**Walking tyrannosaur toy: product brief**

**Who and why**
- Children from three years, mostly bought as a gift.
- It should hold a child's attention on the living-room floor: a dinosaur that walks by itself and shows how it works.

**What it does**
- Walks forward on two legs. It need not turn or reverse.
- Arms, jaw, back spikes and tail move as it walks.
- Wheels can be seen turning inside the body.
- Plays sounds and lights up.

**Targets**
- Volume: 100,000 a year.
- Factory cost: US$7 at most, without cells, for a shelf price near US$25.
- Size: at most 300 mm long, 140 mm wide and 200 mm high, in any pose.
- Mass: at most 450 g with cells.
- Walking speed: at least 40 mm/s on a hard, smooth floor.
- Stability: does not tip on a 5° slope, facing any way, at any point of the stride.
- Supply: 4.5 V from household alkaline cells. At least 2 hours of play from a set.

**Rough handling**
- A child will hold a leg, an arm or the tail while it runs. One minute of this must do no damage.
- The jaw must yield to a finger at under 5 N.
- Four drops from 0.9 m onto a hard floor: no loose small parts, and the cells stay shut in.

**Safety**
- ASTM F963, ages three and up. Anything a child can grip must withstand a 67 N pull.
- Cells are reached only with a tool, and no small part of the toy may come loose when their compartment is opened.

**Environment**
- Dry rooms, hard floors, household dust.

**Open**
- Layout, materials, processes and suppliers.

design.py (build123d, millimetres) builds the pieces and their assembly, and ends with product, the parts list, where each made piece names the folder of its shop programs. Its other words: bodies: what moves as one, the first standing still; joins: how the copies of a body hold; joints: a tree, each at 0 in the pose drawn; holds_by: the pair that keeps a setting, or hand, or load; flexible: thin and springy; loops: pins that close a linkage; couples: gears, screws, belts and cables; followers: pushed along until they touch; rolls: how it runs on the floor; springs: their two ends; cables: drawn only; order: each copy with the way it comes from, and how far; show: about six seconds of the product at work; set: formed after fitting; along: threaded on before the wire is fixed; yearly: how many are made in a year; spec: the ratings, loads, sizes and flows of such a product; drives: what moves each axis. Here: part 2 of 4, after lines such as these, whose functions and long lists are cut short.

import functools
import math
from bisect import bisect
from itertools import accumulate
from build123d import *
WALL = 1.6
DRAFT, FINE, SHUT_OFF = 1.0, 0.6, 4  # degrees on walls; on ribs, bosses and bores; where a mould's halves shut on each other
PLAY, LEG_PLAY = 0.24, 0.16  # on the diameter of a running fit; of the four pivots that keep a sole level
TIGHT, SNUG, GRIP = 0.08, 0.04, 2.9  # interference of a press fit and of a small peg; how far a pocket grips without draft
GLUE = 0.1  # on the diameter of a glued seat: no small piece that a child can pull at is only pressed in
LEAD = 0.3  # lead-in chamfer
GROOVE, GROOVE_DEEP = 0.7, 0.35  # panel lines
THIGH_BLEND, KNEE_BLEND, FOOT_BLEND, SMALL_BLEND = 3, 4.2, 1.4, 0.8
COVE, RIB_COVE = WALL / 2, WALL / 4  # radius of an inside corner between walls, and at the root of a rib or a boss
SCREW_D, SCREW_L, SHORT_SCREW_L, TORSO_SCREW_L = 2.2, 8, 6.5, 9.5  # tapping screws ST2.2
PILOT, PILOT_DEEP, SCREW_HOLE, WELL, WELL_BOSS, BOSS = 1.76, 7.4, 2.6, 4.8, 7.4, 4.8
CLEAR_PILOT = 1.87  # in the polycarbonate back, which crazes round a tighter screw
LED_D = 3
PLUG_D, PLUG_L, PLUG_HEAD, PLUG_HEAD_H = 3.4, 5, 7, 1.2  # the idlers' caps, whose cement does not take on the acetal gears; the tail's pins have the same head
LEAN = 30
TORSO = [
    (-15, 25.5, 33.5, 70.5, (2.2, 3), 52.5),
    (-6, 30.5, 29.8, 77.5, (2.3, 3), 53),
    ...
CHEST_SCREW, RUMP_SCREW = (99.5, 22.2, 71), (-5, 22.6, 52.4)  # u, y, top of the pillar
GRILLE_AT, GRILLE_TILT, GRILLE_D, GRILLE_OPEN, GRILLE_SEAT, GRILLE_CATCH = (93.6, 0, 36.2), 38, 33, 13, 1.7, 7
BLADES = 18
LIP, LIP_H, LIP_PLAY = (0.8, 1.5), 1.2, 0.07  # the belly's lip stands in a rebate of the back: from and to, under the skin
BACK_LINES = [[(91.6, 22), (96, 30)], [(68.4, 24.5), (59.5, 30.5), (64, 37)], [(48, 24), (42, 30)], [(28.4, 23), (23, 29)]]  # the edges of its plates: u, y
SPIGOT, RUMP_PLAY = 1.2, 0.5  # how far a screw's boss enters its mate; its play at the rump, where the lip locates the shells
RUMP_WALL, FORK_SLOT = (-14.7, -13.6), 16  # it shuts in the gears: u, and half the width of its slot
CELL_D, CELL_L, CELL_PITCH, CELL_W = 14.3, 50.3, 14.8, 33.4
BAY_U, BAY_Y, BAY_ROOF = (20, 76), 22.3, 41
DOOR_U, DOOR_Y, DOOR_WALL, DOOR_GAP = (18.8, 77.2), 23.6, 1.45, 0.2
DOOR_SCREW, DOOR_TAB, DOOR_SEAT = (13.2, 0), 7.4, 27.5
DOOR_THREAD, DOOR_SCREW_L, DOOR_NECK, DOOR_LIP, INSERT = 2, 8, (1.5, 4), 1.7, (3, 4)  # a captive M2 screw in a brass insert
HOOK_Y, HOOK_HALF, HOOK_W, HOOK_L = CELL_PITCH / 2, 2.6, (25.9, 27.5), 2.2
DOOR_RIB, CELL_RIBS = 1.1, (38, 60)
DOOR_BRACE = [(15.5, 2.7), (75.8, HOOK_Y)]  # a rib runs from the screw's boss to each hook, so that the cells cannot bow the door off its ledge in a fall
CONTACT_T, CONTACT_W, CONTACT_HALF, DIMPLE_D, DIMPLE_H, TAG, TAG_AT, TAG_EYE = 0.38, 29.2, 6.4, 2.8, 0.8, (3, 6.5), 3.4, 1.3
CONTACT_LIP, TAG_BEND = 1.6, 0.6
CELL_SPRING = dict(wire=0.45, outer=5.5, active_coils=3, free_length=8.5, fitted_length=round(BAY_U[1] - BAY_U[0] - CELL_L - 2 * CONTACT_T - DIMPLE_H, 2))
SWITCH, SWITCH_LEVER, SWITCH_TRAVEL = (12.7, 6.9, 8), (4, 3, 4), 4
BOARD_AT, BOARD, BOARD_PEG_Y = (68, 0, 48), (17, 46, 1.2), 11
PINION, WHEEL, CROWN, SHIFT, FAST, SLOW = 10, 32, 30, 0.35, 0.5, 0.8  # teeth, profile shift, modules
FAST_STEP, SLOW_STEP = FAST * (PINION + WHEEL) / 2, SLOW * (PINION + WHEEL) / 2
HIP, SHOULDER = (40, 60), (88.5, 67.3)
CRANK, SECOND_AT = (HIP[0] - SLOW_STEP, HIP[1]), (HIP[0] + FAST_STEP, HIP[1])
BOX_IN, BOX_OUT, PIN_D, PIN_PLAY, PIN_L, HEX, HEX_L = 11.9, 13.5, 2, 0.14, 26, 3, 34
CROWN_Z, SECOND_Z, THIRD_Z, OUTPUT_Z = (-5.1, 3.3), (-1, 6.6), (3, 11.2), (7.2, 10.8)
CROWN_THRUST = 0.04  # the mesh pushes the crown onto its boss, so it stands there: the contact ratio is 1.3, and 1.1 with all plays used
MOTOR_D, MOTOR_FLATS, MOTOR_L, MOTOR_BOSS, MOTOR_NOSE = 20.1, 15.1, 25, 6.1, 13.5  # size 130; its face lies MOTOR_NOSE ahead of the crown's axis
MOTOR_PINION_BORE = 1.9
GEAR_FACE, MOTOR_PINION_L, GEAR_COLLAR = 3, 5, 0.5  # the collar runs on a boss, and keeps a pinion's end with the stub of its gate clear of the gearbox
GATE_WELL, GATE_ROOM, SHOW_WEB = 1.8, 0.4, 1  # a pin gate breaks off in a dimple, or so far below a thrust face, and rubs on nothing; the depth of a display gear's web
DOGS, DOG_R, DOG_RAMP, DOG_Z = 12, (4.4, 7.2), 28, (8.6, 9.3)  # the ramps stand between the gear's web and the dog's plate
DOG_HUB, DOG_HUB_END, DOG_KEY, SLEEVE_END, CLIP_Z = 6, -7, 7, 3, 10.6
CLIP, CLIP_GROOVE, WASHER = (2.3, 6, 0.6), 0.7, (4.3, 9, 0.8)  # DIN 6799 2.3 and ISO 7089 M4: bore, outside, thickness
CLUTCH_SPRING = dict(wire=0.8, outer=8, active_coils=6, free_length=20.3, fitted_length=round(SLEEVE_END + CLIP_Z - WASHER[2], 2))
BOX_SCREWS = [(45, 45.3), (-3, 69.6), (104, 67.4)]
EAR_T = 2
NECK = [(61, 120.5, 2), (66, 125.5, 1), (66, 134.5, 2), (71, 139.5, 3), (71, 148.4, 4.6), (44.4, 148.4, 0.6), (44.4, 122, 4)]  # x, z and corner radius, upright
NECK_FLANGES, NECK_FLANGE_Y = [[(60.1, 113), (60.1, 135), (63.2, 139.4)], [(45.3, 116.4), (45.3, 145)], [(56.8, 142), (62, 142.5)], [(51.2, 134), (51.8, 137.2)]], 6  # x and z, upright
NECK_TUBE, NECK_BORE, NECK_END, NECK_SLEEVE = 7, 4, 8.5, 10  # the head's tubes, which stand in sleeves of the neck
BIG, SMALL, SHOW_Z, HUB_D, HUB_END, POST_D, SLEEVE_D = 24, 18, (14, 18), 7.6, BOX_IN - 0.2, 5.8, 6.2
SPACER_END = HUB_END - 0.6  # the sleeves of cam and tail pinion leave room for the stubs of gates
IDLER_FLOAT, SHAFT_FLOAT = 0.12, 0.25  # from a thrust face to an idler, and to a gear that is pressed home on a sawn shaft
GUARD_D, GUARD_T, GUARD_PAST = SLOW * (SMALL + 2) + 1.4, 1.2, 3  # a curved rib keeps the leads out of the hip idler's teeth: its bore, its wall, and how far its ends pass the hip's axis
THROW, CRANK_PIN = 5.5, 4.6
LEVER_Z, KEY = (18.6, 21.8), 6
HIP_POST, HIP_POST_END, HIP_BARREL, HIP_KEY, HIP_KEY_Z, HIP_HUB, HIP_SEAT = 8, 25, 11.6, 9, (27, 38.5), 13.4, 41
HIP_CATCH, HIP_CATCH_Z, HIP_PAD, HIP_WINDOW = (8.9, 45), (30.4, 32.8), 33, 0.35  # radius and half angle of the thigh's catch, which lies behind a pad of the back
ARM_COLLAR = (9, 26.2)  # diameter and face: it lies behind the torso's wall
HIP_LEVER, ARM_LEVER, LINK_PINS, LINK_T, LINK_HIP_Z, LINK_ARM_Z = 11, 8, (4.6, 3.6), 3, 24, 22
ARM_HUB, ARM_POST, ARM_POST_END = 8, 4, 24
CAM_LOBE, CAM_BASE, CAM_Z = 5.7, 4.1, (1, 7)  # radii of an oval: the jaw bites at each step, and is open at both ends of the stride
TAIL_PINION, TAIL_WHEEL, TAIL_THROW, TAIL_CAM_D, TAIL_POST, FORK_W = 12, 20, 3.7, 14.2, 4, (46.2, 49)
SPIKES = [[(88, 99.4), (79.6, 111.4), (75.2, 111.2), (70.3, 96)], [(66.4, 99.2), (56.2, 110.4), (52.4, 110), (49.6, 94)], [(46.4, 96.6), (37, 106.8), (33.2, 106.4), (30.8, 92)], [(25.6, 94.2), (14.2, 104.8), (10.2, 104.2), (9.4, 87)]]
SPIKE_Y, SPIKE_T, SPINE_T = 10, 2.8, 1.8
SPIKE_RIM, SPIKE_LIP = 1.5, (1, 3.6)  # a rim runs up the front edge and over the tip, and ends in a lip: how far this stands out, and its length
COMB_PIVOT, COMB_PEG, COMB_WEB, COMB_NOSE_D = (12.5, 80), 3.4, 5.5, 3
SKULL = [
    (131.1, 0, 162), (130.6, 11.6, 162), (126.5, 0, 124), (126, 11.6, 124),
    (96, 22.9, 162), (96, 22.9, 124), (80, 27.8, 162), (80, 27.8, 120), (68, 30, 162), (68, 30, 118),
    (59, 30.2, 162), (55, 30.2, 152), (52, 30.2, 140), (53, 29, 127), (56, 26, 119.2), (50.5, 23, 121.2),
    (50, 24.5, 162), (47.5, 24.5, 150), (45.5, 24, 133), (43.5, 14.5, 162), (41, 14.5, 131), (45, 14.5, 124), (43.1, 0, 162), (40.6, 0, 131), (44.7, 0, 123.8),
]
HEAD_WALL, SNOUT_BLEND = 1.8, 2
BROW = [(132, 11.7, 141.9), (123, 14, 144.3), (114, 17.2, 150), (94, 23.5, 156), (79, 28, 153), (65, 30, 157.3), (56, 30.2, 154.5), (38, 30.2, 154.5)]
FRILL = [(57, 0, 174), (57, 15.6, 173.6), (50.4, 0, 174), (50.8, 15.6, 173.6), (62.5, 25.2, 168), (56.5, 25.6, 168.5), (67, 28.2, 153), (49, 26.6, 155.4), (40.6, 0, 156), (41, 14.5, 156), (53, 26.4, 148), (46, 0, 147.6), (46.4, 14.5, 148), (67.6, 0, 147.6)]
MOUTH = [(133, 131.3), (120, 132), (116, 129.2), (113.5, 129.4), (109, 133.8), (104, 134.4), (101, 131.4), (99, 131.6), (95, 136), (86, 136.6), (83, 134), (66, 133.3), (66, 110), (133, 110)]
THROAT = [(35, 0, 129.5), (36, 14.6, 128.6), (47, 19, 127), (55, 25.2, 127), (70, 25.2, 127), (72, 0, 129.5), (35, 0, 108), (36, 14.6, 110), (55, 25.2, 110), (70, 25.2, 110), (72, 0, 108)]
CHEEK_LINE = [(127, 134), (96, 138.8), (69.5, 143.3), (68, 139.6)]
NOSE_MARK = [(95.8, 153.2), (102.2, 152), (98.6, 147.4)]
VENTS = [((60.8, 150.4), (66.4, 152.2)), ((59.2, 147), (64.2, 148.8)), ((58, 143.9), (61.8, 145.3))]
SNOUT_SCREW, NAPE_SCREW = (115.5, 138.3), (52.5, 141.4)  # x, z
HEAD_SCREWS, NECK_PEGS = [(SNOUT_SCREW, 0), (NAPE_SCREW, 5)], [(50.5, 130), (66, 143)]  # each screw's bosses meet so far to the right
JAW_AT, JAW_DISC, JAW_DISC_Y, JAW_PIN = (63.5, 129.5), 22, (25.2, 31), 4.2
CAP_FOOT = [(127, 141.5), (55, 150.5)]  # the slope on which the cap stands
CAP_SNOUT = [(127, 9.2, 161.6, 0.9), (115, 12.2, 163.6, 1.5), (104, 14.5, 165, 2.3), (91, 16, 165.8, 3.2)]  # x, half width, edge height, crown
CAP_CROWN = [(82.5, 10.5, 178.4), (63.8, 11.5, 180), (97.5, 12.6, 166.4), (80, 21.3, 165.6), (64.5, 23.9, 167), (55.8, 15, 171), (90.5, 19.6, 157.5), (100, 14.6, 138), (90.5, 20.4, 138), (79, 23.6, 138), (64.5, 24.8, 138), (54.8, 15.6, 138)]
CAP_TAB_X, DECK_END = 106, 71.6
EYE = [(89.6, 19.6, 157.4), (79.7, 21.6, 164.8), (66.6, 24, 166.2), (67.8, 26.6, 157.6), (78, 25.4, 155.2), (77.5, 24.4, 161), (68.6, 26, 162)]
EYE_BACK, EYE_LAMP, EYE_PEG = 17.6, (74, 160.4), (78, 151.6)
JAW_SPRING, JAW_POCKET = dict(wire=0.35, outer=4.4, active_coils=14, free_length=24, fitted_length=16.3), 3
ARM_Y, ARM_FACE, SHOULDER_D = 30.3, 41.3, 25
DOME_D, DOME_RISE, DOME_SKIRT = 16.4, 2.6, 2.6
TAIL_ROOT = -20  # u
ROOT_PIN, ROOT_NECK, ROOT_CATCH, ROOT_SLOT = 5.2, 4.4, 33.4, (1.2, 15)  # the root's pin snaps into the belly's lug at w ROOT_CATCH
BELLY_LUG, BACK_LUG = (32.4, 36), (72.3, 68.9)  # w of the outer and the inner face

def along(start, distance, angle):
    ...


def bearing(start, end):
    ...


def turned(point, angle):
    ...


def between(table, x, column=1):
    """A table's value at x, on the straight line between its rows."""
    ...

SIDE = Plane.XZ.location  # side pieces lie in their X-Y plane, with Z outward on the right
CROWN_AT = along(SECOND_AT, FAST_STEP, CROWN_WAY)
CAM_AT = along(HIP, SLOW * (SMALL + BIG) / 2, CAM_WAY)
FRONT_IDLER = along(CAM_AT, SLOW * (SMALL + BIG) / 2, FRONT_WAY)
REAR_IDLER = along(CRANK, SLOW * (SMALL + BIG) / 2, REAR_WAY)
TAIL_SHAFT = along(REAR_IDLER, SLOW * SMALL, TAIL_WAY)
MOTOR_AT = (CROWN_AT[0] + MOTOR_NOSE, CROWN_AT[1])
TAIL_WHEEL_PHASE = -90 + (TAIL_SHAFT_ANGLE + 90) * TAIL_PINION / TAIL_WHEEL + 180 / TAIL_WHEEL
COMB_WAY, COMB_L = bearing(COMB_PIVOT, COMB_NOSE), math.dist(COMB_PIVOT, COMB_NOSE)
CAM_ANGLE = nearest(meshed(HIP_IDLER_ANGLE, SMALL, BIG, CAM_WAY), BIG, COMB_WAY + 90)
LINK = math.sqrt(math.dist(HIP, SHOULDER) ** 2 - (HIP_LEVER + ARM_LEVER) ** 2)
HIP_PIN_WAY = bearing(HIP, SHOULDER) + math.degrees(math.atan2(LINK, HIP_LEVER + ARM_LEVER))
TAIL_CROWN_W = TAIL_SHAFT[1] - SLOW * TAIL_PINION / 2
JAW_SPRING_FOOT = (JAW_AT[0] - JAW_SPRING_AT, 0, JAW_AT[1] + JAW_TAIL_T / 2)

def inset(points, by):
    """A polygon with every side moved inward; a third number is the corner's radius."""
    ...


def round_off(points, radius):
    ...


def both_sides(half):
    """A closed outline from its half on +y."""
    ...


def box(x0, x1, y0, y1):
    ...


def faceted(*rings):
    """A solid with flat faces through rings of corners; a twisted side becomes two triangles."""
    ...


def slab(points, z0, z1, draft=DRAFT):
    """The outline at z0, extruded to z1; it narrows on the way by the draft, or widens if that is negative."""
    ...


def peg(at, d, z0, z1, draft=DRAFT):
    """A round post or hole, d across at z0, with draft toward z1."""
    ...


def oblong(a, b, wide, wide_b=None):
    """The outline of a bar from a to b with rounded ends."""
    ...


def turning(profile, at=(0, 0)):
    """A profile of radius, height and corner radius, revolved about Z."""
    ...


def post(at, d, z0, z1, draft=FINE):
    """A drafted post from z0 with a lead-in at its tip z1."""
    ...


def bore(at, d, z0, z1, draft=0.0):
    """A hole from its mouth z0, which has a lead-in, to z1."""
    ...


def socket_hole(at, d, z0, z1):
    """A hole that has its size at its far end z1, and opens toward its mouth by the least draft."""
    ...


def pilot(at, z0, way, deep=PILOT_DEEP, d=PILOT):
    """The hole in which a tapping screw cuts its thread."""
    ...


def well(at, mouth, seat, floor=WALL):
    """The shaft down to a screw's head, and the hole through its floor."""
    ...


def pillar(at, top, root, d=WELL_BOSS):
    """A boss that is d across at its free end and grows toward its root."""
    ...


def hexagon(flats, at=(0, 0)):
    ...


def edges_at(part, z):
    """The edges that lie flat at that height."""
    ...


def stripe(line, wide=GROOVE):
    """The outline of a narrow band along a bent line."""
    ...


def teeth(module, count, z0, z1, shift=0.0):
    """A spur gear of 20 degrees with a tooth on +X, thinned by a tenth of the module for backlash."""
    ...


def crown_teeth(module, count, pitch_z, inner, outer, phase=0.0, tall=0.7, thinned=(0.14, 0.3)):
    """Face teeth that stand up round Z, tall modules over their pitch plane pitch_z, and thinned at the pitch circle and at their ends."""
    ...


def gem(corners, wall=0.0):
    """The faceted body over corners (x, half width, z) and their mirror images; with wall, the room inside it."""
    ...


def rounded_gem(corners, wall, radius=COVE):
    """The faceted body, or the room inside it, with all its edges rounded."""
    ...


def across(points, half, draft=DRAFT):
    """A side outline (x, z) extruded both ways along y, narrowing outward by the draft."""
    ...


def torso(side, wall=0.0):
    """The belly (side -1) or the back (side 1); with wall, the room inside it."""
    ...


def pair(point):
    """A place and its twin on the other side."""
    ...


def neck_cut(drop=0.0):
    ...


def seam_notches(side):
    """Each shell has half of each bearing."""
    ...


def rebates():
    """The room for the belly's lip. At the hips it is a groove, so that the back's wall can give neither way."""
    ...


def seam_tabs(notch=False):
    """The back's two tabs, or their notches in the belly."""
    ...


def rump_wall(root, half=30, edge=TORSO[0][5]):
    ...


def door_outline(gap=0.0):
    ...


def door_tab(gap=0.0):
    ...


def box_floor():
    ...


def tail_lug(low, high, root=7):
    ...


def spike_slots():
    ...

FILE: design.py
def make_back():
    bosses = [(at, screw[2] + ear) for screw, ear in ((CHEST_SCREW, EAR_T), (RUMP_SCREW, 0)) for at in pair(screw)]
    with BuildPart() as hollow:
        add(torso(1, WALL))
        add([rump_wall(80), *(pillar(at, w, 100, BOSS) for at, w in bosses)], mode=Mode.SUBTRACT)
        add([slab(box(u - 1.7, u + 1.7, *sorted((y, y * 1.4))), bosses[0][1] + 1.4, 100, -FINE) for u, y in pair(CHEST_SCREW)], mode=Mode.SUBTRACT)
        add([slab(box(HIP[0] - 13, HIP[0] + 12, *sorted((side * HIP_PAD, side * 40))), HIP[1] - 2, 80, -FINE) for side in (1, -1)], mode=Mode.SUBTRACT)  # the thighs' catches bear on these pads
    with BuildPart() as lines:
        add([slab(stripe([*((u, -y) for u, y in reversed(line)), *line]), between(TORSO, line[-1][0], 5) + LIP_H + 1, 101, -FINE) for line in BACK_LINES])
        add(torso(1, GROOVE_DEEP), mode=Mode.SUBTRACT)
    with BuildPart() as back:
        add(torso(1))
        add([hollow.part, lines.part], mode=Mode.SUBTRACT)
        add(rebates(), mode=Mode.SUBTRACT)
        add([*seam_tabs(), tail_lug(*BACK_LUG, 4), *(peg(at, BOSS - 0.04, w, w + 3, 0) for at, w in bosses)])
        add(slab(box(RUMP_WALL[0] + 0.01, RUMP_WALL[1] - 0.01, 0.2 - FORK_SLOT, FORK_SLOT - 0.2), FORK_W[1] + 0.3, TORSO[0][5] + 0.5, -FINE))  # it closes the slot over the tail's fork
        add([neck_cut(), *seam_notches(1), *spike_slots(), *(pilot(at, w, 1, TORSO_SCREW_L - WALL + 0.7, CLEAR_PILOT) for at, w in bosses), bore((TAIL_ROOT, 0), ROOT_PIN + 0.1, BACK_LUG[0], BACK_LUG[1] - 1)], mode=Mode.SUBTRACT)
    return back.part


def door_well():
    """The screw's thread is driven through the lip once; then its neck turns free there, and it stays with the door."""
    seat = DOOR_SEAT - WALL
    return turning([(0, 15), (WELL / 2 + 0.1, 15), (WELL / 2, seat), (SCREW_HOLE / 2 - 0.1, seat), (DOOR_LIP / 2, seat + 0.6), (DOOR_LIP / 2, DOOR_SEAT + 0.01), (0, DOOR_SEAT + 0.01)], DOOR_SCREW)


def make_door():
    under_cells, tip = CELL_W - CELL_D / 2 - 0.3, DOOR_U[1] + HOOK_L
    with BuildPart() as ribs:
        add([slab(box(u - DOOR_RIB / 2, u + DOOR_RIB / 2, -BAY_Y + 1, BAY_Y - 1), under_cells, 10, -FINE) for u in CELL_RIBS])  # ribs that keep the cells in
        add([slab(stripe([(u, side * y) for u, y in DOOR_BRACE], DOOR_RIB), under_cells, 10, -FINE) for side in (1, -1)])
        fillet([edge for edge in ribs.edges() if edge.is_interior], COVE)
    with BuildPart() as hollow:
        add(torso(-1, DOOR_WALL))
        add(ribs.part, mode=Mode.SUBTRACT)
        *_, between_ribs, skin = hollow.faces().filter_by(GeomType.BSPLINE).sort_by(SortBy.AREA)
        fillet([edge for root in (*skin.inner_wires(), between_ribs.outer_wire()) for edge in root.edges()], RIB_COVE)
        add(peg(DOOR_SCREW, DOOR_TAB + 0.6, DOOR_SEAT, 10, 0), mode=Mode.SUBTRACT)
        add([slab(box(DOOR_U[1] - 2.3, DOOR_U[1] + 1, y - HOOK_HALF, y + HOOK_HALF), HOOK_W[1], 15, -FINE) for y in (HOOK_Y, -HOOK_Y)], mode=Mode.SUBTRACT)
    with BuildPart() as door:
        add([slab(door_outline(DOOR_GAP), 34, 5, -FINE), slab(door_tab(DOOR_GAP), DOOR_SEAT, 10, -DRAFT)])
        add(torso(-1), mode=Mode.INTERSECT)
        add(hollow.part, mode=Mode.SUBTRACT)
        add([Pos(0, y, 0) * across([(DOOR_U[1] - 1.5, HOOK_W[0]), (tip - LEAD, HOOK_W[0]), (tip, HOOK_W[0] + LEAD), (tip, HOOK_W[1]), (DOOR_U[1] - 1.5, HOOK_W[1])], HOOK_HALF, 0) for y in (HOOK_Y, -HOOK_Y)])
        add(door_well(), mode=Mode.SUBTRACT)
    return door.part


def make_slider():
    """The red knob, pressed on the switch's lever; its flange is caught behind the belly's slot."""
    long, wide, high = SWITCH_LEVER
    with BuildPart() as slider:
        add([slab(box(-3.1, 3.1, -2.55, 2.55), 0, high + 1), slab(round_off(box(-2, 2, -1.75, 1.75), 0.5), high, high + 9.5)])
        add(slab(box(-(long - TIGHT) / 2, (long - TIGHT) / 2, -(wide - TIGHT) / 2, (wide - TIGHT) / 2), 0, high - 0.2, 0), mode=Mode.SUBTRACT)
    return slider.part


def hook_taper(grow=0.0):
    """The grille's hooks grow wider toward their roots."""
    return slab(box(0, GRILLE_OPEN + 0.5, -1.5 - grow, 1.5 + grow), -GRILLE_CATCH - 2.1, 1, -SHUT_OFF)


def make_grille():
    r, inner = GRILLE_D / 2, 11.3
    with BuildPart() as grille:
        add(turning([(inner, -GRILLE_SEAT), (r - 1.5, -GRILLE_SEAT), (r - 0.1, 0), (r - 0.2, 0.5), (inner + 0.8, 1.1), (inner, 0.7)]))
        with BuildSketch(Plane.XY.offset(-GRILLE_SEAT + 0.4)):
            with BuildSketch(mode=Mode.PRIVATE) as blade:
                with BuildLine():
                    ThreePointArc((2.6, -0.45), (7.4, 0.5), (11.1, 3.6))
                    Line((11.1, 3.6), (10.6, 4.6))
                    ThreePointArc((10.6, 4.6), (7.05, 1.45), (2.6, 0.45))
                    Line((2.6, 0.45), (2.6, -0.45))
                make_face()
            with PolarLocations(0, BLADES):
                add(blade.sketch)
        extrude(amount=1.7)
        add(turning([(0, -0.2), (2, -0.4), (2.8, -GRILLE_SEAT + 0.4), (5, -GRILLE_SEAT + 0.4), (5, 0), (2.9, 0.5), (2.2, 1.3, 1), (0, 1.5)]))
        for side in (0, 180):  # a hook behind each slot of the rim
            hook = [(inner + 0.25, 0), (inner + 0.5, -GRILLE_CATCH - 2), (GRILLE_OPEN - 0.4, -GRILLE_CATCH - 2), (GRILLE_OPEN + 0.45, -GRILLE_CATCH - 0.5), (GRILLE_OPEN + 0.45, -GRILLE_CATCH - 0.05), (GRILLE_OPEN - 0.35, -GRILLE_CATCH - 0.05), (GRILLE_OPEN - 0.45, 0)]
            add(Rot(0, 0, 90 + side) * slab(box(GRILLE_OPEN - 0.4, GRILLE_OPEN + 1, -3.6, 3.6), -2, 2, -FINE), mode=Mode.SUBTRACT)
            add(Rot(0, 0, 90 + side) * (across(hook, 3, 0) & hook_taper()))
    return grille.part


def contact_plate(cells):
    """A nickel-plated plate, flat, with a dimple at each cell (the cell's plus bears on it, or a spring sits over it) and a tag; an end plate's tag has an eye for its wire."""
    half, top, tag = (cells - 1) * CELL_PITCH / 2 + CONTACT_HALF, BAY_ROOF - CELL_W, TAG_AT * (cells == 1)
    outline = round_off(box(-half, half, CONTACT_W - CELL_W, top), 0.5)
    outline[3:3] = [(tag + side * TAG[0] / 2, top + high, r) for side, high, r in ((1, 0, 0.25), (1, TAG[1], 0.8), (-1, TAG[1], 0.8), (-1, 0, 0.25))]
    return outline, [((k - (cells - 1) / 2) * CELL_PITCH, 0) for k in range(cells)], [(tag, top + TAG[1] - 1.8)] * (cells == 1)


def flat_contact(cells):
    outline, dimples, eyes = contact_plate(cells)
    with BuildPart() as plate:
        add(slab(outline, 0, CONTACT_T, 0))
        for at in dimples:
            add(peg(at, DIMPLE_D + 2 * DIMPLE_H, CONTACT_T, CONTACT_T + DIMPLE_H, 45))
            add(peg(at, DIMPLE_D + 2 * DIMPLE_H, 0, DIMPLE_H, 45), mode=Mode.SUBTRACT)
        for at in eyes:
            add(peg(at, TAG_EYE, -1, 1, 0), mode=Mode.SUBTRACT)
    return plate.part


def contact(cells):
    """The plate as it sits: its tag is bent over on the bay's roof, and keeps it in."""
    flat, start = flat_contact(cells), BAY_ROOF + WALL - CELL_W - TAG_BEND
    root, end = (Plane((0, y, 0), z_dir=(0, 1, 0)) for y in (start, start + (TAG_BEND + CONTACT_T / 2) * math.pi / 2))
    bend = Axis((0, start, CONTACT_T + TAG_BEND), (1, 0, 0))
    with BuildPart() as plate:
        add(flat)
        split(bisect_by=root, keep=Keep.BOTTOM)
        revolve(plate.faces().sort_by(Axis.Y)[-1], bend, 90)
        add((Pos(root.origin - end.origin) * flat.split(end)).rotate(bend, 90))
    return plate.part


def make_end_contact():
    return contact(1)


def make_bridge_contact():
    return contact(2)


def coil(spring):
    with BuildPart() as tube:
        Cylinder(spring["outer"] / 2, spring["fitted_length"], align=(Align.CENTER, Align.CENTER, Align.MIN))
        Hole(spring["outer"] / 2 - spring["wire"])
    return tube.part


def make_cell_spring():
    return coil(CELL_SPRING)


def make_board():
    long, wide, thick = BOARD
    with BuildPart() as board:
        with BuildSketch():
            RectangleRounded(long, wide, 1)
            Circle(2.7 / 2, mode=Mode.SUBTRACT)
            with Locations(*pair((0, BOARD_PEG_Y))):
                Circle(2.2 / 2, mode=Mode.SUBTRACT)
        extrude(amount=thick)
    return board.part


def plug_head():
    return turning([(0, 0), (PLUG_HEAD / 2, 0), (PLUG_HEAD / 2 - 0.1, PLUG_HEAD_H, 0.4), (1.7, PLUG_HEAD_H), (1.5, PLUG_HEAD_H - 0.2), (0, PLUG_HEAD_H - 0.2)])


def make_plug():
    with BuildPart() as plug:
        add([plug_head(), post((0, 0), PLUG_D, 0, -PLUG_L, 0)])
    return plug.part


def box_outline():
    """The wall round gears and motor."""
    low, r = box_floor(), CRANK[1] - box_floor()
    motor = (MOTOR_AT[1] - MOTOR_D / 2 - 0.25 - WALL, MOTOR_AT[1] + MOTOR_D / 2 + 0.25 + WALL)
    end = MOTOR_AT[0] + MOTOR_L + 0.2 + WALL
    return [(CRANK[0] - r, low, r - 0.5), (33, low, 8), (38.5, 49.4, 3), (55.5, 49.4, 6), (63, motor[0], 3), (end, motor[0], 2), (end, motor[1], 2), (52, motor[1], 2), (47, CRANK[1] + r, 2), (CRANK[0] - r, CRANK[1] + r, r - 0.5)]


def box_plate():
    """The side plate stands on the bay's roof and over the switch, and reaches back to the tail's shaft, up beside the comb, and into the head as its neck."""
    neck = [(*turned(p, -LEAN), r) for *p, r in NECK]
    return [(7, BAY_ROOF + WALL, 2), (50, BAY_ROOF + WALL, 4), *((*p[:2], r) for p, r in zip(inset(box_outline(), -0.25)[4:6], (3, 2))), (107.6, 64, 3), *neck, (84, 79.8, 6), (66, 84.4, 5), (10.5, 83.2, 6), (-8.4, 70, 4), (-8.8, 52.4, 5), (7, 52.4, 1)]


def cap_holes(side):
    return [socket_hole(at, PLUG_D + 0.03, side * (SHOW_Z[1] + 0.25), side * (SHOW_Z[1] - PLUG_L - 0.1)) for at in (FRONT_IDLER, REAR_IDLER)]


def neck_holes(side):
    """The holes for the head's tubes and for the bosses of its nape screw: middle and diameter."""
    nape = WELL_BOSS + 0.4 if side > 0 else BOSS + 0.3
    return [(turned(at, -LEAN), d) for at, d in (*((at, NECK_TUBE + 0.14) for at in NECK_PEGS), (NAPE_SCREW, nape))]


def neck_bores(side):
    return [bore(at, d, side * BOX_OUT, side * (NECK_END - 0.3), 0.55) for at, d in neck_holes(side)]


def neck_fittings(side):
    """Flanges and sleeves stiffen the neck, and its two halves make a pocket for the top of the jaw's spring."""
    x, _, foot = JAW_SPRING_FOOT
    top, r, (rear, roof, _) = foot + JAW_SPRING["fitted_length"], JAW_SPRING["outer"] / 2 - 0.06, NECK[-2]
    low = top - JAW_POCKET
    pocket = [(rear + 0.03, low), (x - r, low), (x - r, top - 0.12), (x + r, top - 0.12), (x + r, low + 0.3), (x + r + 1.2, low + 1.3), (x + r + 1.2, roof - 0.2), (rear + 0.03, roof - 0.5)]
    ribs = [(pocket, 0), (box(x - r - 0.3, x + r + 0.3, top - JAW_POCKET / 2, top + 0.5), r + 0.16), *((stripe(flange, 1.4), NECK_FLANGE_Y) for flange in NECK_FLANGES)]
    return [*(slab([turned(p, -LEAN) for p in outline], side * BOX_IN, side * end, FINE) for outline, end in ribs), *(peg(at, d + NECK_SLEEVE - NECK_TUBE - 0.3, side * BOX_IN, side * NECK_END) for at, d in neck_holes(side))]


def jaw_slot(side):
    """It carries the jaw until the head is closed round it."""
    x, z = JAW_AT
    r = JAW_PIN / 2 + 0.2
    outline = [(x - r, z - r, r - 0.1), (x + 1, z - r, 0), (x + 4, z - r - 1.2, 0), (x + 4, z + r + 1.2, 0), (x + 1, z + r, 0), (x - r, z + r, r - 0.1)]
    return slab([(*turned(p, -LEAN), corner) for *p, corner in outline], side * (BOX_IN - 0.1), side * (BOX_OUT + 0.1), 0)


def rooted(rib, floor, radius=RIB_COVE):
    """A wall, rib or boss that stands on the gearbox's plate at height floor, with its root rounded into a pad that lies within that plate."""
    low, high = rib.bounding_box().min, rib.bounding_box().max
    with BuildPart() as footed:
        add([rib, slab(inset(box(low.X, high.X, low.Y, high.Y), -2 * radius), floor, floor + math.copysign(RIB_COVE, floor), 0)])
        fillet(edges_at(footed, floor).filter_by(lambda edge: rib.distance_to(edge @ 0.5) < radius / 2), radius)
    return footed.part


def box_inside(side, bosses):
    """All that stands inside the plate: the wall round gears and motor, the motor's front seat and two ribs, the neck's fittings, and the bosses."""
    floor, seats = side * BOX_IN, (MOTOR_AT[1] - 11, MOTOR_AT[1] + 11)
    ribs = [slab(box(MOTOR_AT[0] - WALL, MOTOR_AT[0] - 0.02, *seats), floor, 0, FINE), *(slab(box(u, u + 1.5, *seats), floor, side * (MOTOR_FLATS / 2 + 0.03)) for u in (MOTOR_AT[0] + 3.4, MOTOR_AT[0] + 13.4))]
    with BuildPart() as inside:
        add(rooted(slab(box_outline(), floor, 0, FINE).cut(slab(inset(box_outline(), WALL), floor, 0, -FINE)), floor, COVE))
        for rib in (*ribs, *neck_fittings(side), *bosses):
            add(rooted(rib, floor))
        add(slab(inset(box_plate(), 0.03), floor + side * WALL / 2, -floor - side, 0), mode=Mode.INTERSECT)
    return inside.part


def lead_guard(side):
    """It shields the hip idler from below and ahead, and presses the spare length of the leads down as the works go in."""
    root, edge = side * BOX_OUT, side * (SHOW_Z[1] + 0.2)
    with BuildPart() as guard:
        add(peg(HIP, GUARD_D + 2 * GUARD_T, root, edge))
        add(peg(HIP, GUARD_D, root, edge, -DRAFT), mode=Mode.SUBTRACT)
        add(slab(box(HIP[0] - GUARD_PAST, HIP[0] + GUARD_D, HIP[1] - GUARD_D, HIP[1] + GUARD_PAST), root, edge), mode=Mode.INTERSECT)
    return guard.part

def box_half(side):
    """One half of the gearbox (side 1 is the right one), with the posts for levers and idlers outside"""
    z = lambda *heights: [side * h for h in heights]
    ear_u, ear_y, ear_w = CHEST_SCREW
    pins = [(CROWN_AT, (CROWN_Z[0] + 0.2 - CROWN_THRUST, CROWN_Z[1])), (SECOND_AT, (SECOND_Z[0] - 3.9, SECOND_Z[1])), (HIP, (SECOND_Z[0] - 0.4, THIRD_Z[1]))]
    tip, draft = (3.6, 3) if side > 0 else (4.4, FINE)  # on the right the bosses end inside the gates of the pinions
    bosses = [peg(at, tip, ends[side > 0] + side * 0.2, side * BOX_IN, -draft) for at, ends in pins]
    bosses += [pillar(at, BOX_IN, -BOX_IN, BOSS - 0.4) for at in BOX_SCREWS if side < 0]
    with BuildPart() as half:
        add([slab(box_plate(), *z(BOX_IN, BOX_OUT)), box_inside(side, bosses), lead_guard(side)])
        add([peg(at, d, *z(BOX_OUT, SHOW_Z[0] - IDLER_FLOAT)) for at, d in ((HIP, HIP_POST + 3.4), (FRONT_IDLER, 8.4), (REAR_IDLER, 8.4))])  # thrust faces
        add([peg(at, d, *z(BOX_OUT, SHOW_Z[0] - SHAFT_FLOAT)) for at, d in ((CRANK, 17), (CAM_AT, 11), (TAIL_SHAFT, 10))])
        add([post(HIP, HIP_POST, *z(BOX_OUT, HIP_POST_END)), *(post(at, POST_D, *z(BOX_OUT, SHOW_Z[1] + 0.25)) for at in (FRONT_IDLER, REAR_IDLER))])
        add([peg(SHOULDER, 6.4, *z(BOX_OUT, LEVER_Z[0] - 0.2)), post(SHOULDER, ARM_POST, *z(BOX_OUT, ARM_POST_END))])
        add(slab(box(ear_u - 4, ear_u + 3.6, ear_w - 0.07, ear_w + EAR_T + 0.07), *z(BOX_OUT - 0.5, ear_y + 2), 0.5))  # an ear that the chest screw clamps
        add(slab(box(ear_u - SCREW_HOLE / 2, ear_u + SCREW_HOLE / 2, ear_w - 1, ear_w + EAR_T + 1), *z(ear_y - 1.4, ear_y + 3), -DRAFT), mode=Mode.SUBTRACT)
        add(slab(box(CAM_AT[0] - 6, CAM_AT[0] + 6, 71, 82), side * BOX_IN, -side, -DRAFT), mode=Mode.SUBTRACT)  # the cam reaches out to the comb
        motor = Location(Plane((*MOTOR_AT, 0), x_dir=(0, 1, 0), z_dir=(-1, 0, 0)))
        add([motor * peg((0, 0), MOTOR_BOSS + SNUG, 3, -MOTOR_L - 3, 0), *(slab(box(MOTOR_AT[0] + MOTOR_L - 1, MOTOR_AT[0] + MOTOR_L + 3, w - 1.5, w + 1.5), side * 2.5, -side, -DRAFT) for w in (MOTOR_AT[1] - 6.6, MOTOR_AT[1] + 6.6))], mode=Mode.SUBTRACT)
        if side > 0:
            add([peg(at, SCREW_HOLE, BOX_IN - 1, BOX_OUT + 1, 0) for at in BOX_SCREWS], mode=Mode.SUBTRACT)
        else:
            add([pilot(at, BOX_IN, -1) for at in BOX_SCREWS], mode=Mode.SUBTRACT)
        for at, ends in pins:  # the pins stand in blind holes
            add(socket_hole(at, PIN_D + 0.06, ends[side > 0] + side * 0.2, side * (PIN_L / 2 + 0.1)), mode=Mode.SUBTRACT)
        add([peg(at, 4.4, *z(BOX_OUT - 0.3, BOX_OUT + 0.8), 30) for at in (CROWN_AT, SECOND_AT)])
        add([bore(at, HUB_D + PLAY, *z(SHOW_Z[0] - SHAFT_FLOAT, BOX_IN - 0.5)) for at in (CRANK, CAM_AT, TAIL_SHAFT)], mode=Mode.SUBTRACT)
        add(cap_holes(side), mode=Mode.SUBTRACT)
        add([peg(HIP, HIP_POST - 3.6, *z(HIP_POST_END, BOX_OUT + 1.5), FINE), peg(SHOULDER, 3, *z(BOX_IN, LEVER_Z[0] - 1.8)), bore(COMB_PIVOT, COMB_PEG + PLAY, *z(BOX_IN, BOX_OUT + 1))], mode=Mode.SUBTRACT)
        add([jaw_slot(side), *neck_bores(side)], mode=Mode.SUBTRACT)
    return half.part


def make_right_gearbox():
    return box_half(1)


def make_left_gearbox():
    return box_half(-1)


def make_motor_pinion():
    with BuildPart() as pinion:
        add(teeth(FAST, PINION, 0, MOTOR_PINION_L, SHIFT))
        add(bore((0, 0), MOTOR_PINION_BORE, 0, MOTOR_PINION_L), mode=Mode.SUBTRACT)
    return pinion.part


def make_crown_gear():
    pitch_z, r = -FAST * (PINION / 2 + SHIFT), FAST * CROWN / 2
    root = pitch_z - 1.3 * FAST
    with BuildPart() as gear:
        add(turning([(0, CROWN_Z[0]), (2.2, CROWN_Z[0]), (2.2, CROWN_Z[0] + 0.2), (r + 0.85, CROWN_Z[0] + 0.2), (r + 0.85, root), (r - 0.7, root), (r - 0.9, root - 0.4), (0, root - 0.4)]))
        add([*crown_teeth(FAST, CROWN, pitch_z, r - 0.45, r + 0.8, tall=1, thinned=(0.1, 0.21)), teeth(FAST, PINION, root - 0.5, CROWN_Z[1], SHIFT)])
        add(bore((0, 0), PIN_D + PIN_PLAY, *CROWN_Z), mode=Mode.SUBTRACT)
    return gear.part


def step_gear(ends, module, neck):
    """A wheel with its pinion, and a neck that reaches past the neighbouring gear; a collar stands proud of the pinion's end."""
    low, high = ends
    with BuildPart() as gear:
        add([teeth(FAST, WHEEL, low, low + GEAR_FACE, -SHIFT), teeth(module, PINION, low + GEAR_FACE, high - GEAR_COLLAR, SHIFT), peg((0, 0), 3.7, low, low - neck, FINE), peg((0, 0), 3.3, high - GEAR_COLLAR, high, 0)])
        add(turning([(2.4, low), (6.1, low), (6, low + 1.4), (2.5, low + 1.4)]), mode=Mode.SUBTRACT)
        add([peg((0, 0), PIN_D + PIN_PLAY, high, low - neck, 0), peg((0, 0), PIN_D + PIN_PLAY + 0.02, low + 1.4, low - neck, -FINE), bore((0, 0), PIN_D + PIN_PLAY, low - neck, low)], mode=Mode.SUBTRACT)
    return gear.part


def make_second_gear():
    return step_gear(SECOND_Z, FAST, 3.9)


def make_third_gear():
    return step_gear(THIRD_Z, SLOW, THIRD_Z[0] - SECOND_Z[0] + 0.4)


def dog_teeth(way):
    """The clutch's ramps, standing up (way 1) or hanging down between those: they ride over each other when a limb is held."""
    middle, half = sum(DOG_Z) / 2, (DOG_Z[1] - DOG_Z[0]) / 2
    turn = math.degrees(2 / (sum(DOG_R) * math.tan(math.radians(DOG_RAMP))))  # for each mm of rise
    flanks = [(side * (90 / DOGS - rise * turn), middle + way * rise) for side, rise in ((-1, -half - 0.03), (1, -half - 0.03), (1, half - 0.05), (-1, half - 0.05))]
    ramp = Solid.make_loft([Wire.make_polygon([(r, r * math.radians(angle), z) for angle, z in flanks]) for r in DOG_R], ruled=True)
    return [Rot(0, 0, (k + (way < 0) / 2) * 360 / DOGS) * ramp for k in range(DOGS)]


def make_output_gear():
    """It turns and slides on the dog's round hub, so no key drags when the ramps push it back against the spring."""
    low, high = OUTPUT_Z
    with BuildPart() as gear:
        add([teeth(SLOW, WHEEL, low, high, -SHIFT), peg((0, 0), DOG_HUB + 3, low, SLEEVE_END, FINE)])
        add([peg((0, 0), 20, high, DOG_Z[0]), bore((0, 0), DOG_HUB + PLAY, DOG_Z[0], SLEEVE_END)], mode=Mode.SUBTRACT)
        add(dog_teeth(1))
    return gear.part


def make_clutch_dog():
    """It is pressed on the hexagon and backed by a clip, and never slides; its hub carries the output gear and guides the spring."""
    with BuildPart() as dog:
        add([peg((0, 0), 2 * DOG_R[1] + 1, DOG_Z[1], CLIP_Z), post((0, 0), DOG_HUB + 0.06, DOG_Z[1], DOG_HUB_END), *dog_teeth(-1)])
        add([slab(hexagon(HEX - SNUG), CLIP_Z, CLIP_Z - DOG_KEY, 0), peg((0, 0), HEX + 0.6, CLIP_Z - DOG_KEY, DOG_HUB_END, -FINE)], mode=Mode.SUBTRACT)
    return dog.part


def make_clutch_spring():
    return coil(CLUTCH_SPRING)


def make_hex_shaft():
    with BuildPart() as shaft:
        with BuildSketch():
            RegularPolygon(HEX / 2, 6, major_radius=False)
        extrude(amount=HEX_L / 2, both=True)
    return shaft.part


def clip_grooves():
    """From and to, along the crank shaft."""
    outer = CLIP_Z + CLIP[2]
    return [(outer - CLIP_GROOVE, outer), (-outer, CLIP_GROOVE - outer)]


def make_crank_shaft():
    """Two clips in its grooves take the clutch spring's thrust, so that none reaches the bearings"""
    with BuildPart() as shaft:
        add(make_hex_shaft())
        add([turning(box(CLIP[0] / 2, HEX, *groove)) for groove in clip_grooves()], mode=Mode.SUBTRACT)
    return shaft.part


def idler_gate(post_d):
    return post_d / 2 + 1.6, 0


def show_rim(count):
    return SLOW * count / 2 - 2.1


def crank_recess():
    low, high = SHOW_Z
    return turning([(HUB_D / 2 + 0.05, low), (show_rim(BIG), low), (show_rim(BIG) - 0.05, high - 1.7), (HUB_D / 2 + 0.1, high - 1.7)])


def display_gear(count, post_d=0.0, crank=False):
    """A coloured gear outside the gearbox, idling on a post, or pressed home on a hexagon shaft with a hub that runs in the side plate.
    The rocker or a boss of the back stands outside each pressed gear, so that none can come off."""
    low, high = SHOW_Z
    hub, rim = (post_d + 2.4 if post_d else HUB_D) / 2, show_rim(count)
    with BuildPart() as gear:
        add(teeth(SLOW, count, low, high))
        if crank:
            add(crank_recess(), mode=Mode.SUBTRACT)
            add([post((THROW, 0), CRANK_PIN, high, LEVER_Z[1] + 0.3, 0), peg((THROW, 0), CRANK_PIN, high - 1, low + 0.4)])
            add(pilot((THROW, 0), LEVER_Z[1] + 0.3, -1, LEVER_Z[1] - low), mode=Mode.SUBTRACT)
        elif rim > hub:
            add(turning([(hub - 0.1, high), (rim + 0.1, high), (rim, high - SHOW_WEB), (hub, high - SHOW_WEB)]), mode=Mode.SUBTRACT)
        else:  # no room for a web: only a thrust collar stands at the full height
            add(turning([(hub - 0.2, high), (SLOW * count, high), (SLOW * count, high - GATE_ROOM), (hub - 0.2, high - GATE_ROOM)]), mode=Mode.SUBTRACT)
        if post_d:
            add(bore((0, 0), post_d + PLAY, low, high), mode=Mode.SUBTRACT)
            if rim > hub:
                add(peg(idler_gate(post_d), GATE_WELL, high, high - SHOW_WEB, 10), mode=Mode.SUBTRACT)
        else:
            add(post((0, 0), HUB_D, low, HUB_END, 0))
            add([slab(hexagon(HEX - TIGHT), HEX_L / 2, HUB_END, 0), peg((0, 0), HEX + 1, HUB_END, HUB_END + 0.7, 45)], mode=Mode.SUBTRACT)
        if count == BIG and not crank:
            with PolarLocations((hub + rim) / 2, 6):
                Hole(1.2)
    return gear.part


def make_crank_gear():
    return display_gear(BIG, crank=True)


def make_cam_gear():
    return display_gear(BIG)


def make_rear_gear():
    return display_gear(SMALL)


def make_idler():
    return display_gear(SMALL, POST_D)


def make_hip_idler():
    return display_gear(SMALL, HIP_POST)


def sleeved(body, low, high):
    """A piece that slides on a hexagon shaft, with sleeves that keep it in its place between the two gears' hubs."""
    with BuildPart() as piece:
        add([body, peg((0, 0), SLEEVE_D, low, -SPACER_END, FINE), peg((0, 0), SLEEVE_D, high, SPACER_END, FINE)])
        add([slab(hexagon(HEX + 0.08), low, high, 0), peg((0, 0), HEX + 0.65, low, -HUB_END, -FINE), peg((0, 0), HEX + 0.65, high, HUB_END, -FINE)], mode=Mode.SUBTRACT)
    return piece.part


def make_cam():
    with BuildPart() as oval:
        with BuildSketch(Plane.XY.offset(CAM_Z[0])):
            Ellipse(CAM_LOBE, CAM_BASE)
        extrude(amount=CAM_Z[1] - CAM_Z[0])
    return sleeved(oval.part, *CAM_Z)


def make_tail_pinion():
    low, high = (SLOW * TAIL_WHEEL / 2 + way * 2 for way in (-1, 1))
    return sleeved(teeth(SLOW, TAIL_PINION, low, high), low, high)


def make_tail_wheel():
    """A crown wheel with an eccentric under it, which wags the tail's fork."""
    r, root, under, foot = SLOW * TAIL_WHEEL / 2, TAIL_CROWN_W - 1.3 * SLOW, FORK_W[1] + 0.5, FORK_W[0] - 0.5
    with BuildPart() as wheel:
        add(peg((TAIL_THROW, 0), TAIL_CAM_D, under + 0.8, foot, 0))
        add(peg((TAIL_THROW, 0), TAIL_CAM_D - 3, foot, under - 0.2), mode=Mode.SUBTRACT)
        add([turning([(0, under), (r + 1.3, under), (r + 1.3, root), (r - 0.9, root), (r - 1.1, under + WALL), (0, under + WALL)]), peg((0, 0), TAIL_POST + 2.6, foot, TAIL_SHAFT[1] - SLEEVE_D / 2 - 0.3, 0)])
        add(crown_teeth(SLOW, TAIL_WHEEL, TAIL_CROWN_W, r - 0.6, r + 1.2, TAIL_WHEEL_PHASE))
        add(bore((0, 0), TAIL_POST + PLAY, foot, TAIL_SHAFT[1]), mode=Mode.SUBTRACT)
    return wheel.part


def rocker(side):
    """The crank pin runs in its slot, and that pin's screw keeps it on its post; it turns the thigh by a hexagon, and the arm's link by a pin."""
    (low, high), (face, end) = LEVER_Z, HIP_KEY_Z
    near, far, pin = (-SLOW_STEP + THROW + 0.4, 0), (-SLOW_STEP - THROW - 0.4, 0), along((0, 0), HIP_LEVER, HIP_PIN_WAY)
    slot, tip = oblong(near, far, CRANK_PIN + PLAY), LINK_HIP_Z + LINK_T + 0.3
    with BuildPart() as lever:
        add([slab(oblong((0, 0), far, 10.4), low, high), slab(oblong((0, 0), pin, 8, 7.2), low, high), peg((0, 0), HIP_BARREL, face, low, -FINE)])
        add([slab(hexagon(HIP_KEY), face, end - 0.8, 0.5), slab(hexagon(HIP_KEY - 0.19), end - 0.8, end, 35)])
        add([peg(pin, 6.2, low, LINK_HIP_Z - 0.15), post(pin, LINK_PINS[0], high, tip, 0)])
        add([bore((0, 0), HIP_POST + PLAY - 0.1, low, HIP_POST_END + 0.2, FINE), peg((0, 0), HIP_KEY - 3.6, HIP_POST_END, end, FINE)], mode=Mode.SUBTRACT)
        add([slab(slot, low, high, 0), slab(inset(slot, -LEAD), low, low + LEAD + 0.05, 45), pilot(pin, tip, -1)], mode=Mode.SUBTRACT)
        if side < 0:
            mirror(about=Plane.XY, mode=Mode.REPLACE)
    return lever.part


def make_right_rocker():
    return rocker(1)


def make_left_rocker():
    return rocker(-1)


def make_arm_lever():
    (low, high), (collar, face) = LEVER_Z, ARM_COLLAR
    end = ARM_FACE - DOME_SKIRT - WALL
    with BuildPart() as lever:
        add(turning([(0, low), (collar / 2 + 0.08, low), (collar / 2, face), (ARM_HUB / 2 + 0.03, face), (ARM_HUB / 2 - 0.02, ARM_Y + 0.4), (0, ARM_Y + 0.4)]))
        add([slab(oblong((0, 0), (ARM_LEVER, 0), 7.4, 6.2), low, high), slab(hexagon(KEY), ARM_Y, end, 0), post((ARM_LEVER, 0), LINK_PINS[1], high, LINK_ARM_Z + LINK_T + 0.2, 0)])
        add([bore((0, 0), ARM_POST + PLAY, low, end - PILOT_DEEP - 1.4, FINE), pilot((0, 0), end, -1)], mode=Mode.SUBTRACT)
    return lever.part


def link_crank():
    """The arm link's underside: it steps inward from the hip to the narrower chest."""
    return [(-6, LINK_HIP_Z), (10, LINK_HIP_Z), (29, LINK_ARM_Z), (LINK + 6, LINK_ARM_Z)]


def make_arm_link():
    """A screw keeps it on the rocker's pin, and it keeps the arm's lever on its post."""
    eyes = [((0, 0), LINK_PINS[0], LINK_HIP_Z), ((LINK, 0), LINK_PINS[1], LINK_ARM_Z)]
    with BuildPart() as link:
        with BuildSketch(Plane.XY.offset(LINK_ARM_Z - 1)):
            for at, d, _ in eyes:
                with Locations(at):
                    Circle(d / 2 + 1.5)
            with Locations((LINK / 2, 0)):
                Rectangle(LINK, 5)
        extrude(amount=12)
        add(across([*link_crank(), *((x, z + LINK_T) for x, z in reversed(link_crank()))], 5, 0), mode=Mode.INTERSECT)
        add([bore(at, d + PLAY, z, z + LINK_T) for at, d, z in eyes], mode=Mode.SUBTRACT)
    return link.part


def cam_pad():
    """Where the cam touches the comb, in the comb's frame."""
    x, z = turned([a - b for a, b in zip(CAM_AT, COMB_PIVOT)], -COMB_WAY)
    sideways, upward = along((0, 0), 1, CAM_ANGLE - COMB_WAY)
    return x, z + math.hypot(CAM_LOBE * upward, CAM_BASE * sideways)


def spike_plate(side, thinner=0.0, outer=None):
    """The drafted plate from which a row of spikes is cut; its outer face may be taken further in or out."""
    lean, inner, outer = 40 * math.tan(math.radians(0.8)), SPIKE_Y - SPIKE_T / 2, outer or SPIKE_Y + SPIKE_T / 2 - thinner
    return faceted(*([(x, side * inner, 0), (x, side * outer, 0), (x, side * (outer - lean), 40), (x, side * (inner + lean), 40)] for x in (-8, COMB_L)))


def make_comb():
    """Two rows of spikes on a spine that the cam lifts; its nose opens the jaw."""
    spikes = [[turned((u - COMB_PIVOT[0], w - COMB_PIVOT[1]), -COMB_WAY) for u, w in spike] for spike in SPIKES]
    half, front, rear = SPIKE_Y + SPIKE_T / 2, spikes[0][0][0] + 0.6, spikes[-1][3][0] - 0.4
    edge, fields, (out, long) = [(front, 0)], [], SPIKE_LIP
    for k, (knee, tip, heel, root) in enumerate(spikes):
        down = bearing(heel, root)
        notch = along(heel, long, down)
        edge += [knee, (*tip, 1), (*along(heel, out, down - 70), 1), along(notch, 1.4 * out, down - 135), notch, root]
        if k < len(spikes) - 1:
            edge += [(root[0] - 0.3, COMB_WEB), (spikes[k + 1][0][0] + 0.3, COMB_WEB)]
        foot, *rim = inset([(knee[0] + 0.3, COMB_WEB), knee, tip, heel, root], SPIKE_RIM)[:4]
        turn = along(notch, 1, down)
        fields.append([(foot[0], COMB_WEB + 0.5), *rim, along(turn, SPIKE_RIM, down + 90), along(turn, 1, down - 90), (root[0] - 0.6, COMB_WEB + 0.5)])
    rows = []
    for side in (1, -1):
        with BuildPart() as row:
            add(SIDE * slab([*edge, (rear, 0)], -half - 1, half + 1, 0))
            add(spike_plate(side), mode=Mode.INTERSECT)
            add([(SIDE * slab(field, -side * SPIKE_Y, -side * half, 0)).cut(spike_plate(side, GROOVE_DEEP)) for field in fields], mode=Mode.SUBTRACT)
        rows.append(row.part)
    x, z = cam_pad()
    with BuildPart() as comb:
        add([slab(both_sides([(rear - 0.4, half), (front, half), (front + 7, 4), (COMB_L, 4)]), -SPINE_T / 2, SPINE_T / 2, 0), *rows, slab(box(front - 14, COMB_L - 7, -0.6, 0.6), 0, 2.4)])
        fillet([edge for edge in edges_at(comb, SPINE_T / 2).filter_by(Axis.X) if abs(edge.center().Y) < SPIKE_Y and edge.center().X < front + 1], COVE)
        add([SIDE * post((0, 0), COMB_PEG, 0, side * BOX_OUT, 0) for side in (1, -1)])
        add([SIDE * peg((COMB_L, 0), COMB_NOSE_D, -4, 4, 0), slab(box(x - 4, x + 4, -CAM_Z[1], -CAM_Z[0]), z, 0, -DRAFT)])
    return comb.part


def cap_foot(x):
    return between(CAP_FOOT, x)


def under_cap(x0, x1, top, thick, half=40, draft=FINE):
    """A rib across the head that runs with the cap's foot, top above it."""
    return across([(x0, cap_foot(x0) + top), (x0, cap_foot(x0) + top - thick), (x1, cap_foot(x1) + top - thick), (x1, cap_foot(x1) + top)], half, -draft)


def over_brow(drop=0.0, slope=0.0):
    """All that lies above the head's rim on the right, which is bevelled outward; with slope, it rises so steeply from there to the middle."""
    stations = [(lambda h: 2, lambda h: max(1.7, 1.3 + slope * h)), (lambda h: 3 - h, lambda h: 1.3), (lambda h: -3 - h, lambda h: -1.4), (lambda h: -40, lambda h: -1.7)]
    return faceted(*([*((x, y(h), z + rise(h) - drop) for x, h, z in BROW), *((x, y(h), 190) for x, h, _ in reversed(BROW))] for y, rise in stations))


def cap_snout(wall=0.0):
    sections = []
    for k, (x, half, edge, crown) in enumerate(CAP_SNOUT):
        foot, lean = 137 - wall, 3.2 * (k == 0)
        x, half, edge = x + 0.6 * (k == 0) - wall * (k == 0) - 3 * (wall > 0) * (k == len(CAP_SNOUT) - 1), half - wall, edge - wall
        a, b, c, d = (x, half + 0.4, foot), (x - lean, half - 1.7, edge), (x - lean, 1.7 - half, edge), (x, -half - 0.4, foot)
        sections.append(Wire([Edge.make_line(a, b), Edge.make_three_point_arc(b, (x - lean * (1 + crown / (edge - foot)), 0, edge + crown), c), Edge.make_line(c, d), Edge.make_line(d, a)]))
    return Solid.make_loft(sections)


def cap_seat(gap=0.2):
    """The opening that the cap needs in the head's rim."""
    outline = lambda z: [(CAP_SNOUT[0][0] + 0.6 - 0.13 * (z - 137), 0), *((x + (0.5 - 0.13 * (z - 137)) * (k == 0), half + 0.4 - 0.08 * (z - 137)) for k, (x, half, *_) in enumerate(CAP_SNOUT[:3]))]
    snout = [(x + gap * (k < 2) + 0.2 * (k == 0), y + (gap + 0.1) * (k > 0), z) for z in (140, 160) for k, (x, y) in enumerate(outline(z))]
    crown = [(x + gap * (1 if x > 85 else -1), y + gap, z + gap) for x, y, z in CAP_CROWN]
    return [gem([*snout, (88, 16, 140), (88, 15, 160)]), gem([*crown, (CAP_CROWN[-1][0] - 0.6, 0, 138), (CAP_CROWN[5][0] - 0.6, 0, 171.4)]), eye_seat(gap)]


def eye_outline(grow=0.0):
    return inset([(x, z) for x, _, z in EYE[:5]], -grow)


def eye_seat(gap):
    return across(eye_outline(gap + 0.6), 30, 0.8)


@functools.cache
def skull(wall=0.0):
    return gem(SKULL, wall)


def head_seats():
    return [seat.split(cap_plane(-0.5)) for seat in cap_seat()]


def head_wells(side):
    return [SIDE * well(at, 34, y + WALL) for at, y in HEAD_SCREWS] if side > 0 else []


@functools.cache
def head_shell():
    """What the halves of the head share: cheek, teeth, frill, ribs and the jaw's bearing, drawn for the right."""
    disc, (inner, face) = JAW_DISC / 2, JAW_DISC_Y
    low, high = NECK_PEGS
    webs = [(low, NAPE_SCREW), (low, (low[0] - 10, low[1] + 1)), (high, (DECK_END + 2, cap_foot(DECK_END) - 1.2))]
    with BuildPart() as lines:
        add([SIDE * slab(stripe(CHEEK_LINE), 8, 34, 0), SIDE * slab(NOSE_MARK, 15, 34, 0), *(SIDE * slab(oblong(a, b, 1.9), 15, 34, 0) for a, b in VENTS)])
        add(across(box(125, 131, CHEEK_LINE[0][1] - GROOVE / 2, CHEEK_LINE[0][1] + GROOVE / 2), 13, 0))
        add(skull(GROOVE_DEEP), mode=Mode.SUBTRACT)
    with BuildPart() as fittings:  # the deck and ribs that hold the cap, ribbed tubes for the neck, and the eye's peg
        add([
            under_cap(DECK_END, 135, -0.2, 1.2, draft=0.5),
            Pos(0, -45.4, 0) * under_cap(CAP_TAB_X - 4, CAP_TAB_X + 4, 3.1, 1.3, 30, 0),
            under_cap(35, CAP_CROWN[-1][0] - 0.7, 3.1, 1.2, draft=0.5),
            *(SIDE * post(at, NECK_TUBE + 0.42, 34, NECK_END, 0.5) for at in NECK_PEGS),
            *(SIDE * slab(stripe(web, 1.1), BOX_OUT + 0.05, 34, -0.5) for web in webs),
            SIDE * pillar(EYE_PEG, EYE_BACK + WALL, 34, 4.2),
            SIDE * post(EYE_PEG, 2.6 - GLUE, EYE_BACK + 3, EYE_BACK - 0.8, 0),
        ])
        add(skull(HEAD_WALL / 2), mode=Mode.INTERSECT)
    with BuildPart() as head:
        add(skull())
        fillet([edge for edge in head.edges() if edge.center().X > SKULL[3][0] and abs(edge.center().Y) > SKULL[3][1] - 1], SNOUT_BLEND)
        add([over_brow(), lines.part], mode=Mode.SUBTRACT)
        add(gem(FRILL))
        add([rounded_gem(SKULL, HEAD_WALL).cut(over_brow(HEAD_WALL)), rounded_gem(FRILL, HEAD_WALL), across(MOUTH, 40, FINE), gem(THROAT)], mode=Mode.SUBTRACT)
        add(head_seats(), mode=Mode.SUBTRACT)
        add(fittings.part)
        split(bisect_by=Plane.XZ)
        palate = head.faces().sort_by_distance((CAP_TAB_X, -8, cap_foot(CAP_TAB_X) - 2))[0]
        fillet([edge for edge in palate.edges() if edge.center().X > EYE_PEG[0] + 2 and edge.center().Y < -1], RIB_COVE)
        add([(SIDE * peg(at, NECK_BORE, NECK_END, 34, 0.5)) & skull(HEAD_WALL + 0.05) for at in NECK_PEGS], mode=Mode.SUBTRACT)
        add(SIDE * turning([(0, inner), (disc, inner), (disc - 0.1, face, 1.8), (5.6, face), (4.4, face + 0.9, 4), (0, face + 1.5)], JAW_AT))
        add([SIDE * turning([(3.8, inner - 1), (disc - 1.7, inner - 1), (disc - 1.9, face - WALL, COVE), (3.9, face - WALL, RIB_COVE)], JAW_AT), SIDE * bore(JAW_AT, JAW_PIN + PLAY, inner, face - 1)], mode=Mode.SUBTRACT)
    return head.part


def head_half(side):
    """Two screws go in from the right half (side 1) and bite in the left, whose bosses stand in spigots of the right."""
    with BuildPart() as head:
        add(head_shell())
        if side < 0:
            add(SIDE * peg(SNOUT_SCREW, WELL_BOSS + 0.4, 0, SPIGOT + 0.2), mode=Mode.SUBTRACT)
        add([(SIDE * (pillar(at, y - SPIGOT, 34) if side > 0 else pillar(at, -y, 34, BOSS - 0.2))) & skull(HEAD_WALL / 2) for at, y in HEAD_SCREWS])
        if side > 0:
            add([*head_wells(side), *(SIDE * bore(at, BOSS - 0.1, y - SPIGOT, y) for at, y in HEAD_SCREWS)], mode=Mode.SUBTRACT)
        else:
            add((SIDE * slab(box(SNOUT_SCREW[0] - 0.6, SNOUT_SCREW[0] + 0.6, SNOUT_SCREW[1], cap_foot(SNOUT_SCREW[0]) - 1), SPIGOT + 0.2, 34, -FINE)) & skull(HEAD_WALL / 2))
            add([SIDE * pilot(at, -y, 1) for at, y in HEAD_SCREWS], mode=Mode.SUBTRACT)
            mirror(about=Plane.XZ, mode=Mode.REPLACE)
    return head.part


def make_right_head():
    return head_half(1)


def make_left_head():
    return head_half(-1)


def cap_plane(lift=0.0):
    return Plane((CAP_FOOT[0][0], 0, CAP_FOOT[0][1] + lift), z_dir=(CAP_FOOT[1][1] - CAP_FOOT[0][1], 0, CAP_FOOT[0][0] - CAP_FOOT[1][0]))


def eye_notch():
    front, top, rear, *_ = eye_outline(0.75)
    return across([(front[0] + 1.4, 135), front, top, rear, (rear[0] - 1.9, 135)], 60, 0)


def rounded_snout(wall, radius):
    with BuildPart() as snout:
        add(cap_snout(wall))
        fillet([e for e in snout.edges() if e.center().Z > 140 and e.center().X > CAP_SNOUT[-1][0] + 1], radius)
    return snout.part


def make_cap():
    with BuildPart() as cap:
        add([rounded_gem(CAP_CROWN, 0, SMALL_BLEND), rounded_snout(0, 1.2)])
        add([under_cap(CAP_TAB_X - 3, CAP_TAB_X + 3, 1.6, 3, 16.4, 0), under_cap(51.6, 58, 1.6, 3, 5, 0)])  # tabs under the head's ribs
        add([rounded_gem(CAP_CROWN, WALL), rounded_snout(WALL, COVE), eye_notch()], mode=Mode.SUBTRACT)
        split(bisect_by=cap_plane())
    return cap.part


def eye(side):
    """A lens with a socket for its lamp, glued on a peg of the cheek."""
    corners = [*EYE, *((x, 0, z) for x, z in eye_outline(0.5))]
    with BuildPart() as hollow:
        add(SIDE.inverse() * gem(corners, 1.3))
        add(slab(box(EYE_LAMP[0] - 2.4, EYE_LAMP[0] + 2.4, 150, 170), EYE_BACK - 1, 30, -FINE), mode=Mode.SUBTRACT)
    with BuildPart() as lens:
        add(SIDE.inverse() * gem(corners))
        add(hollow.part, mode=Mode.SUBTRACT)
        add(slab(oblong(EYE_PEG, (EYE_PEG[0], EYE_PEG[1] + 1.6), 5.6), EYE_BACK, EYE_BACK + WALL))
        split(bisect_by=Plane.XY.offset(EYE_BACK))
        add([bore(EYE_LAMP, LED_D + GLUE, EYE_BACK, EYE_BACK + 4.5), bore(EYE_PEG, 2.6, EYE_BACK + WALL, EYE_BACK - 1)], mode=Mode.SUBTRACT)
        if side < 0:
            mirror(about=Plane.XY, mode=Mode.REPLACE)
    return lens.part


def make_right_eye():
    return eye(1)


def make_left_eye():
    return eye(-1)
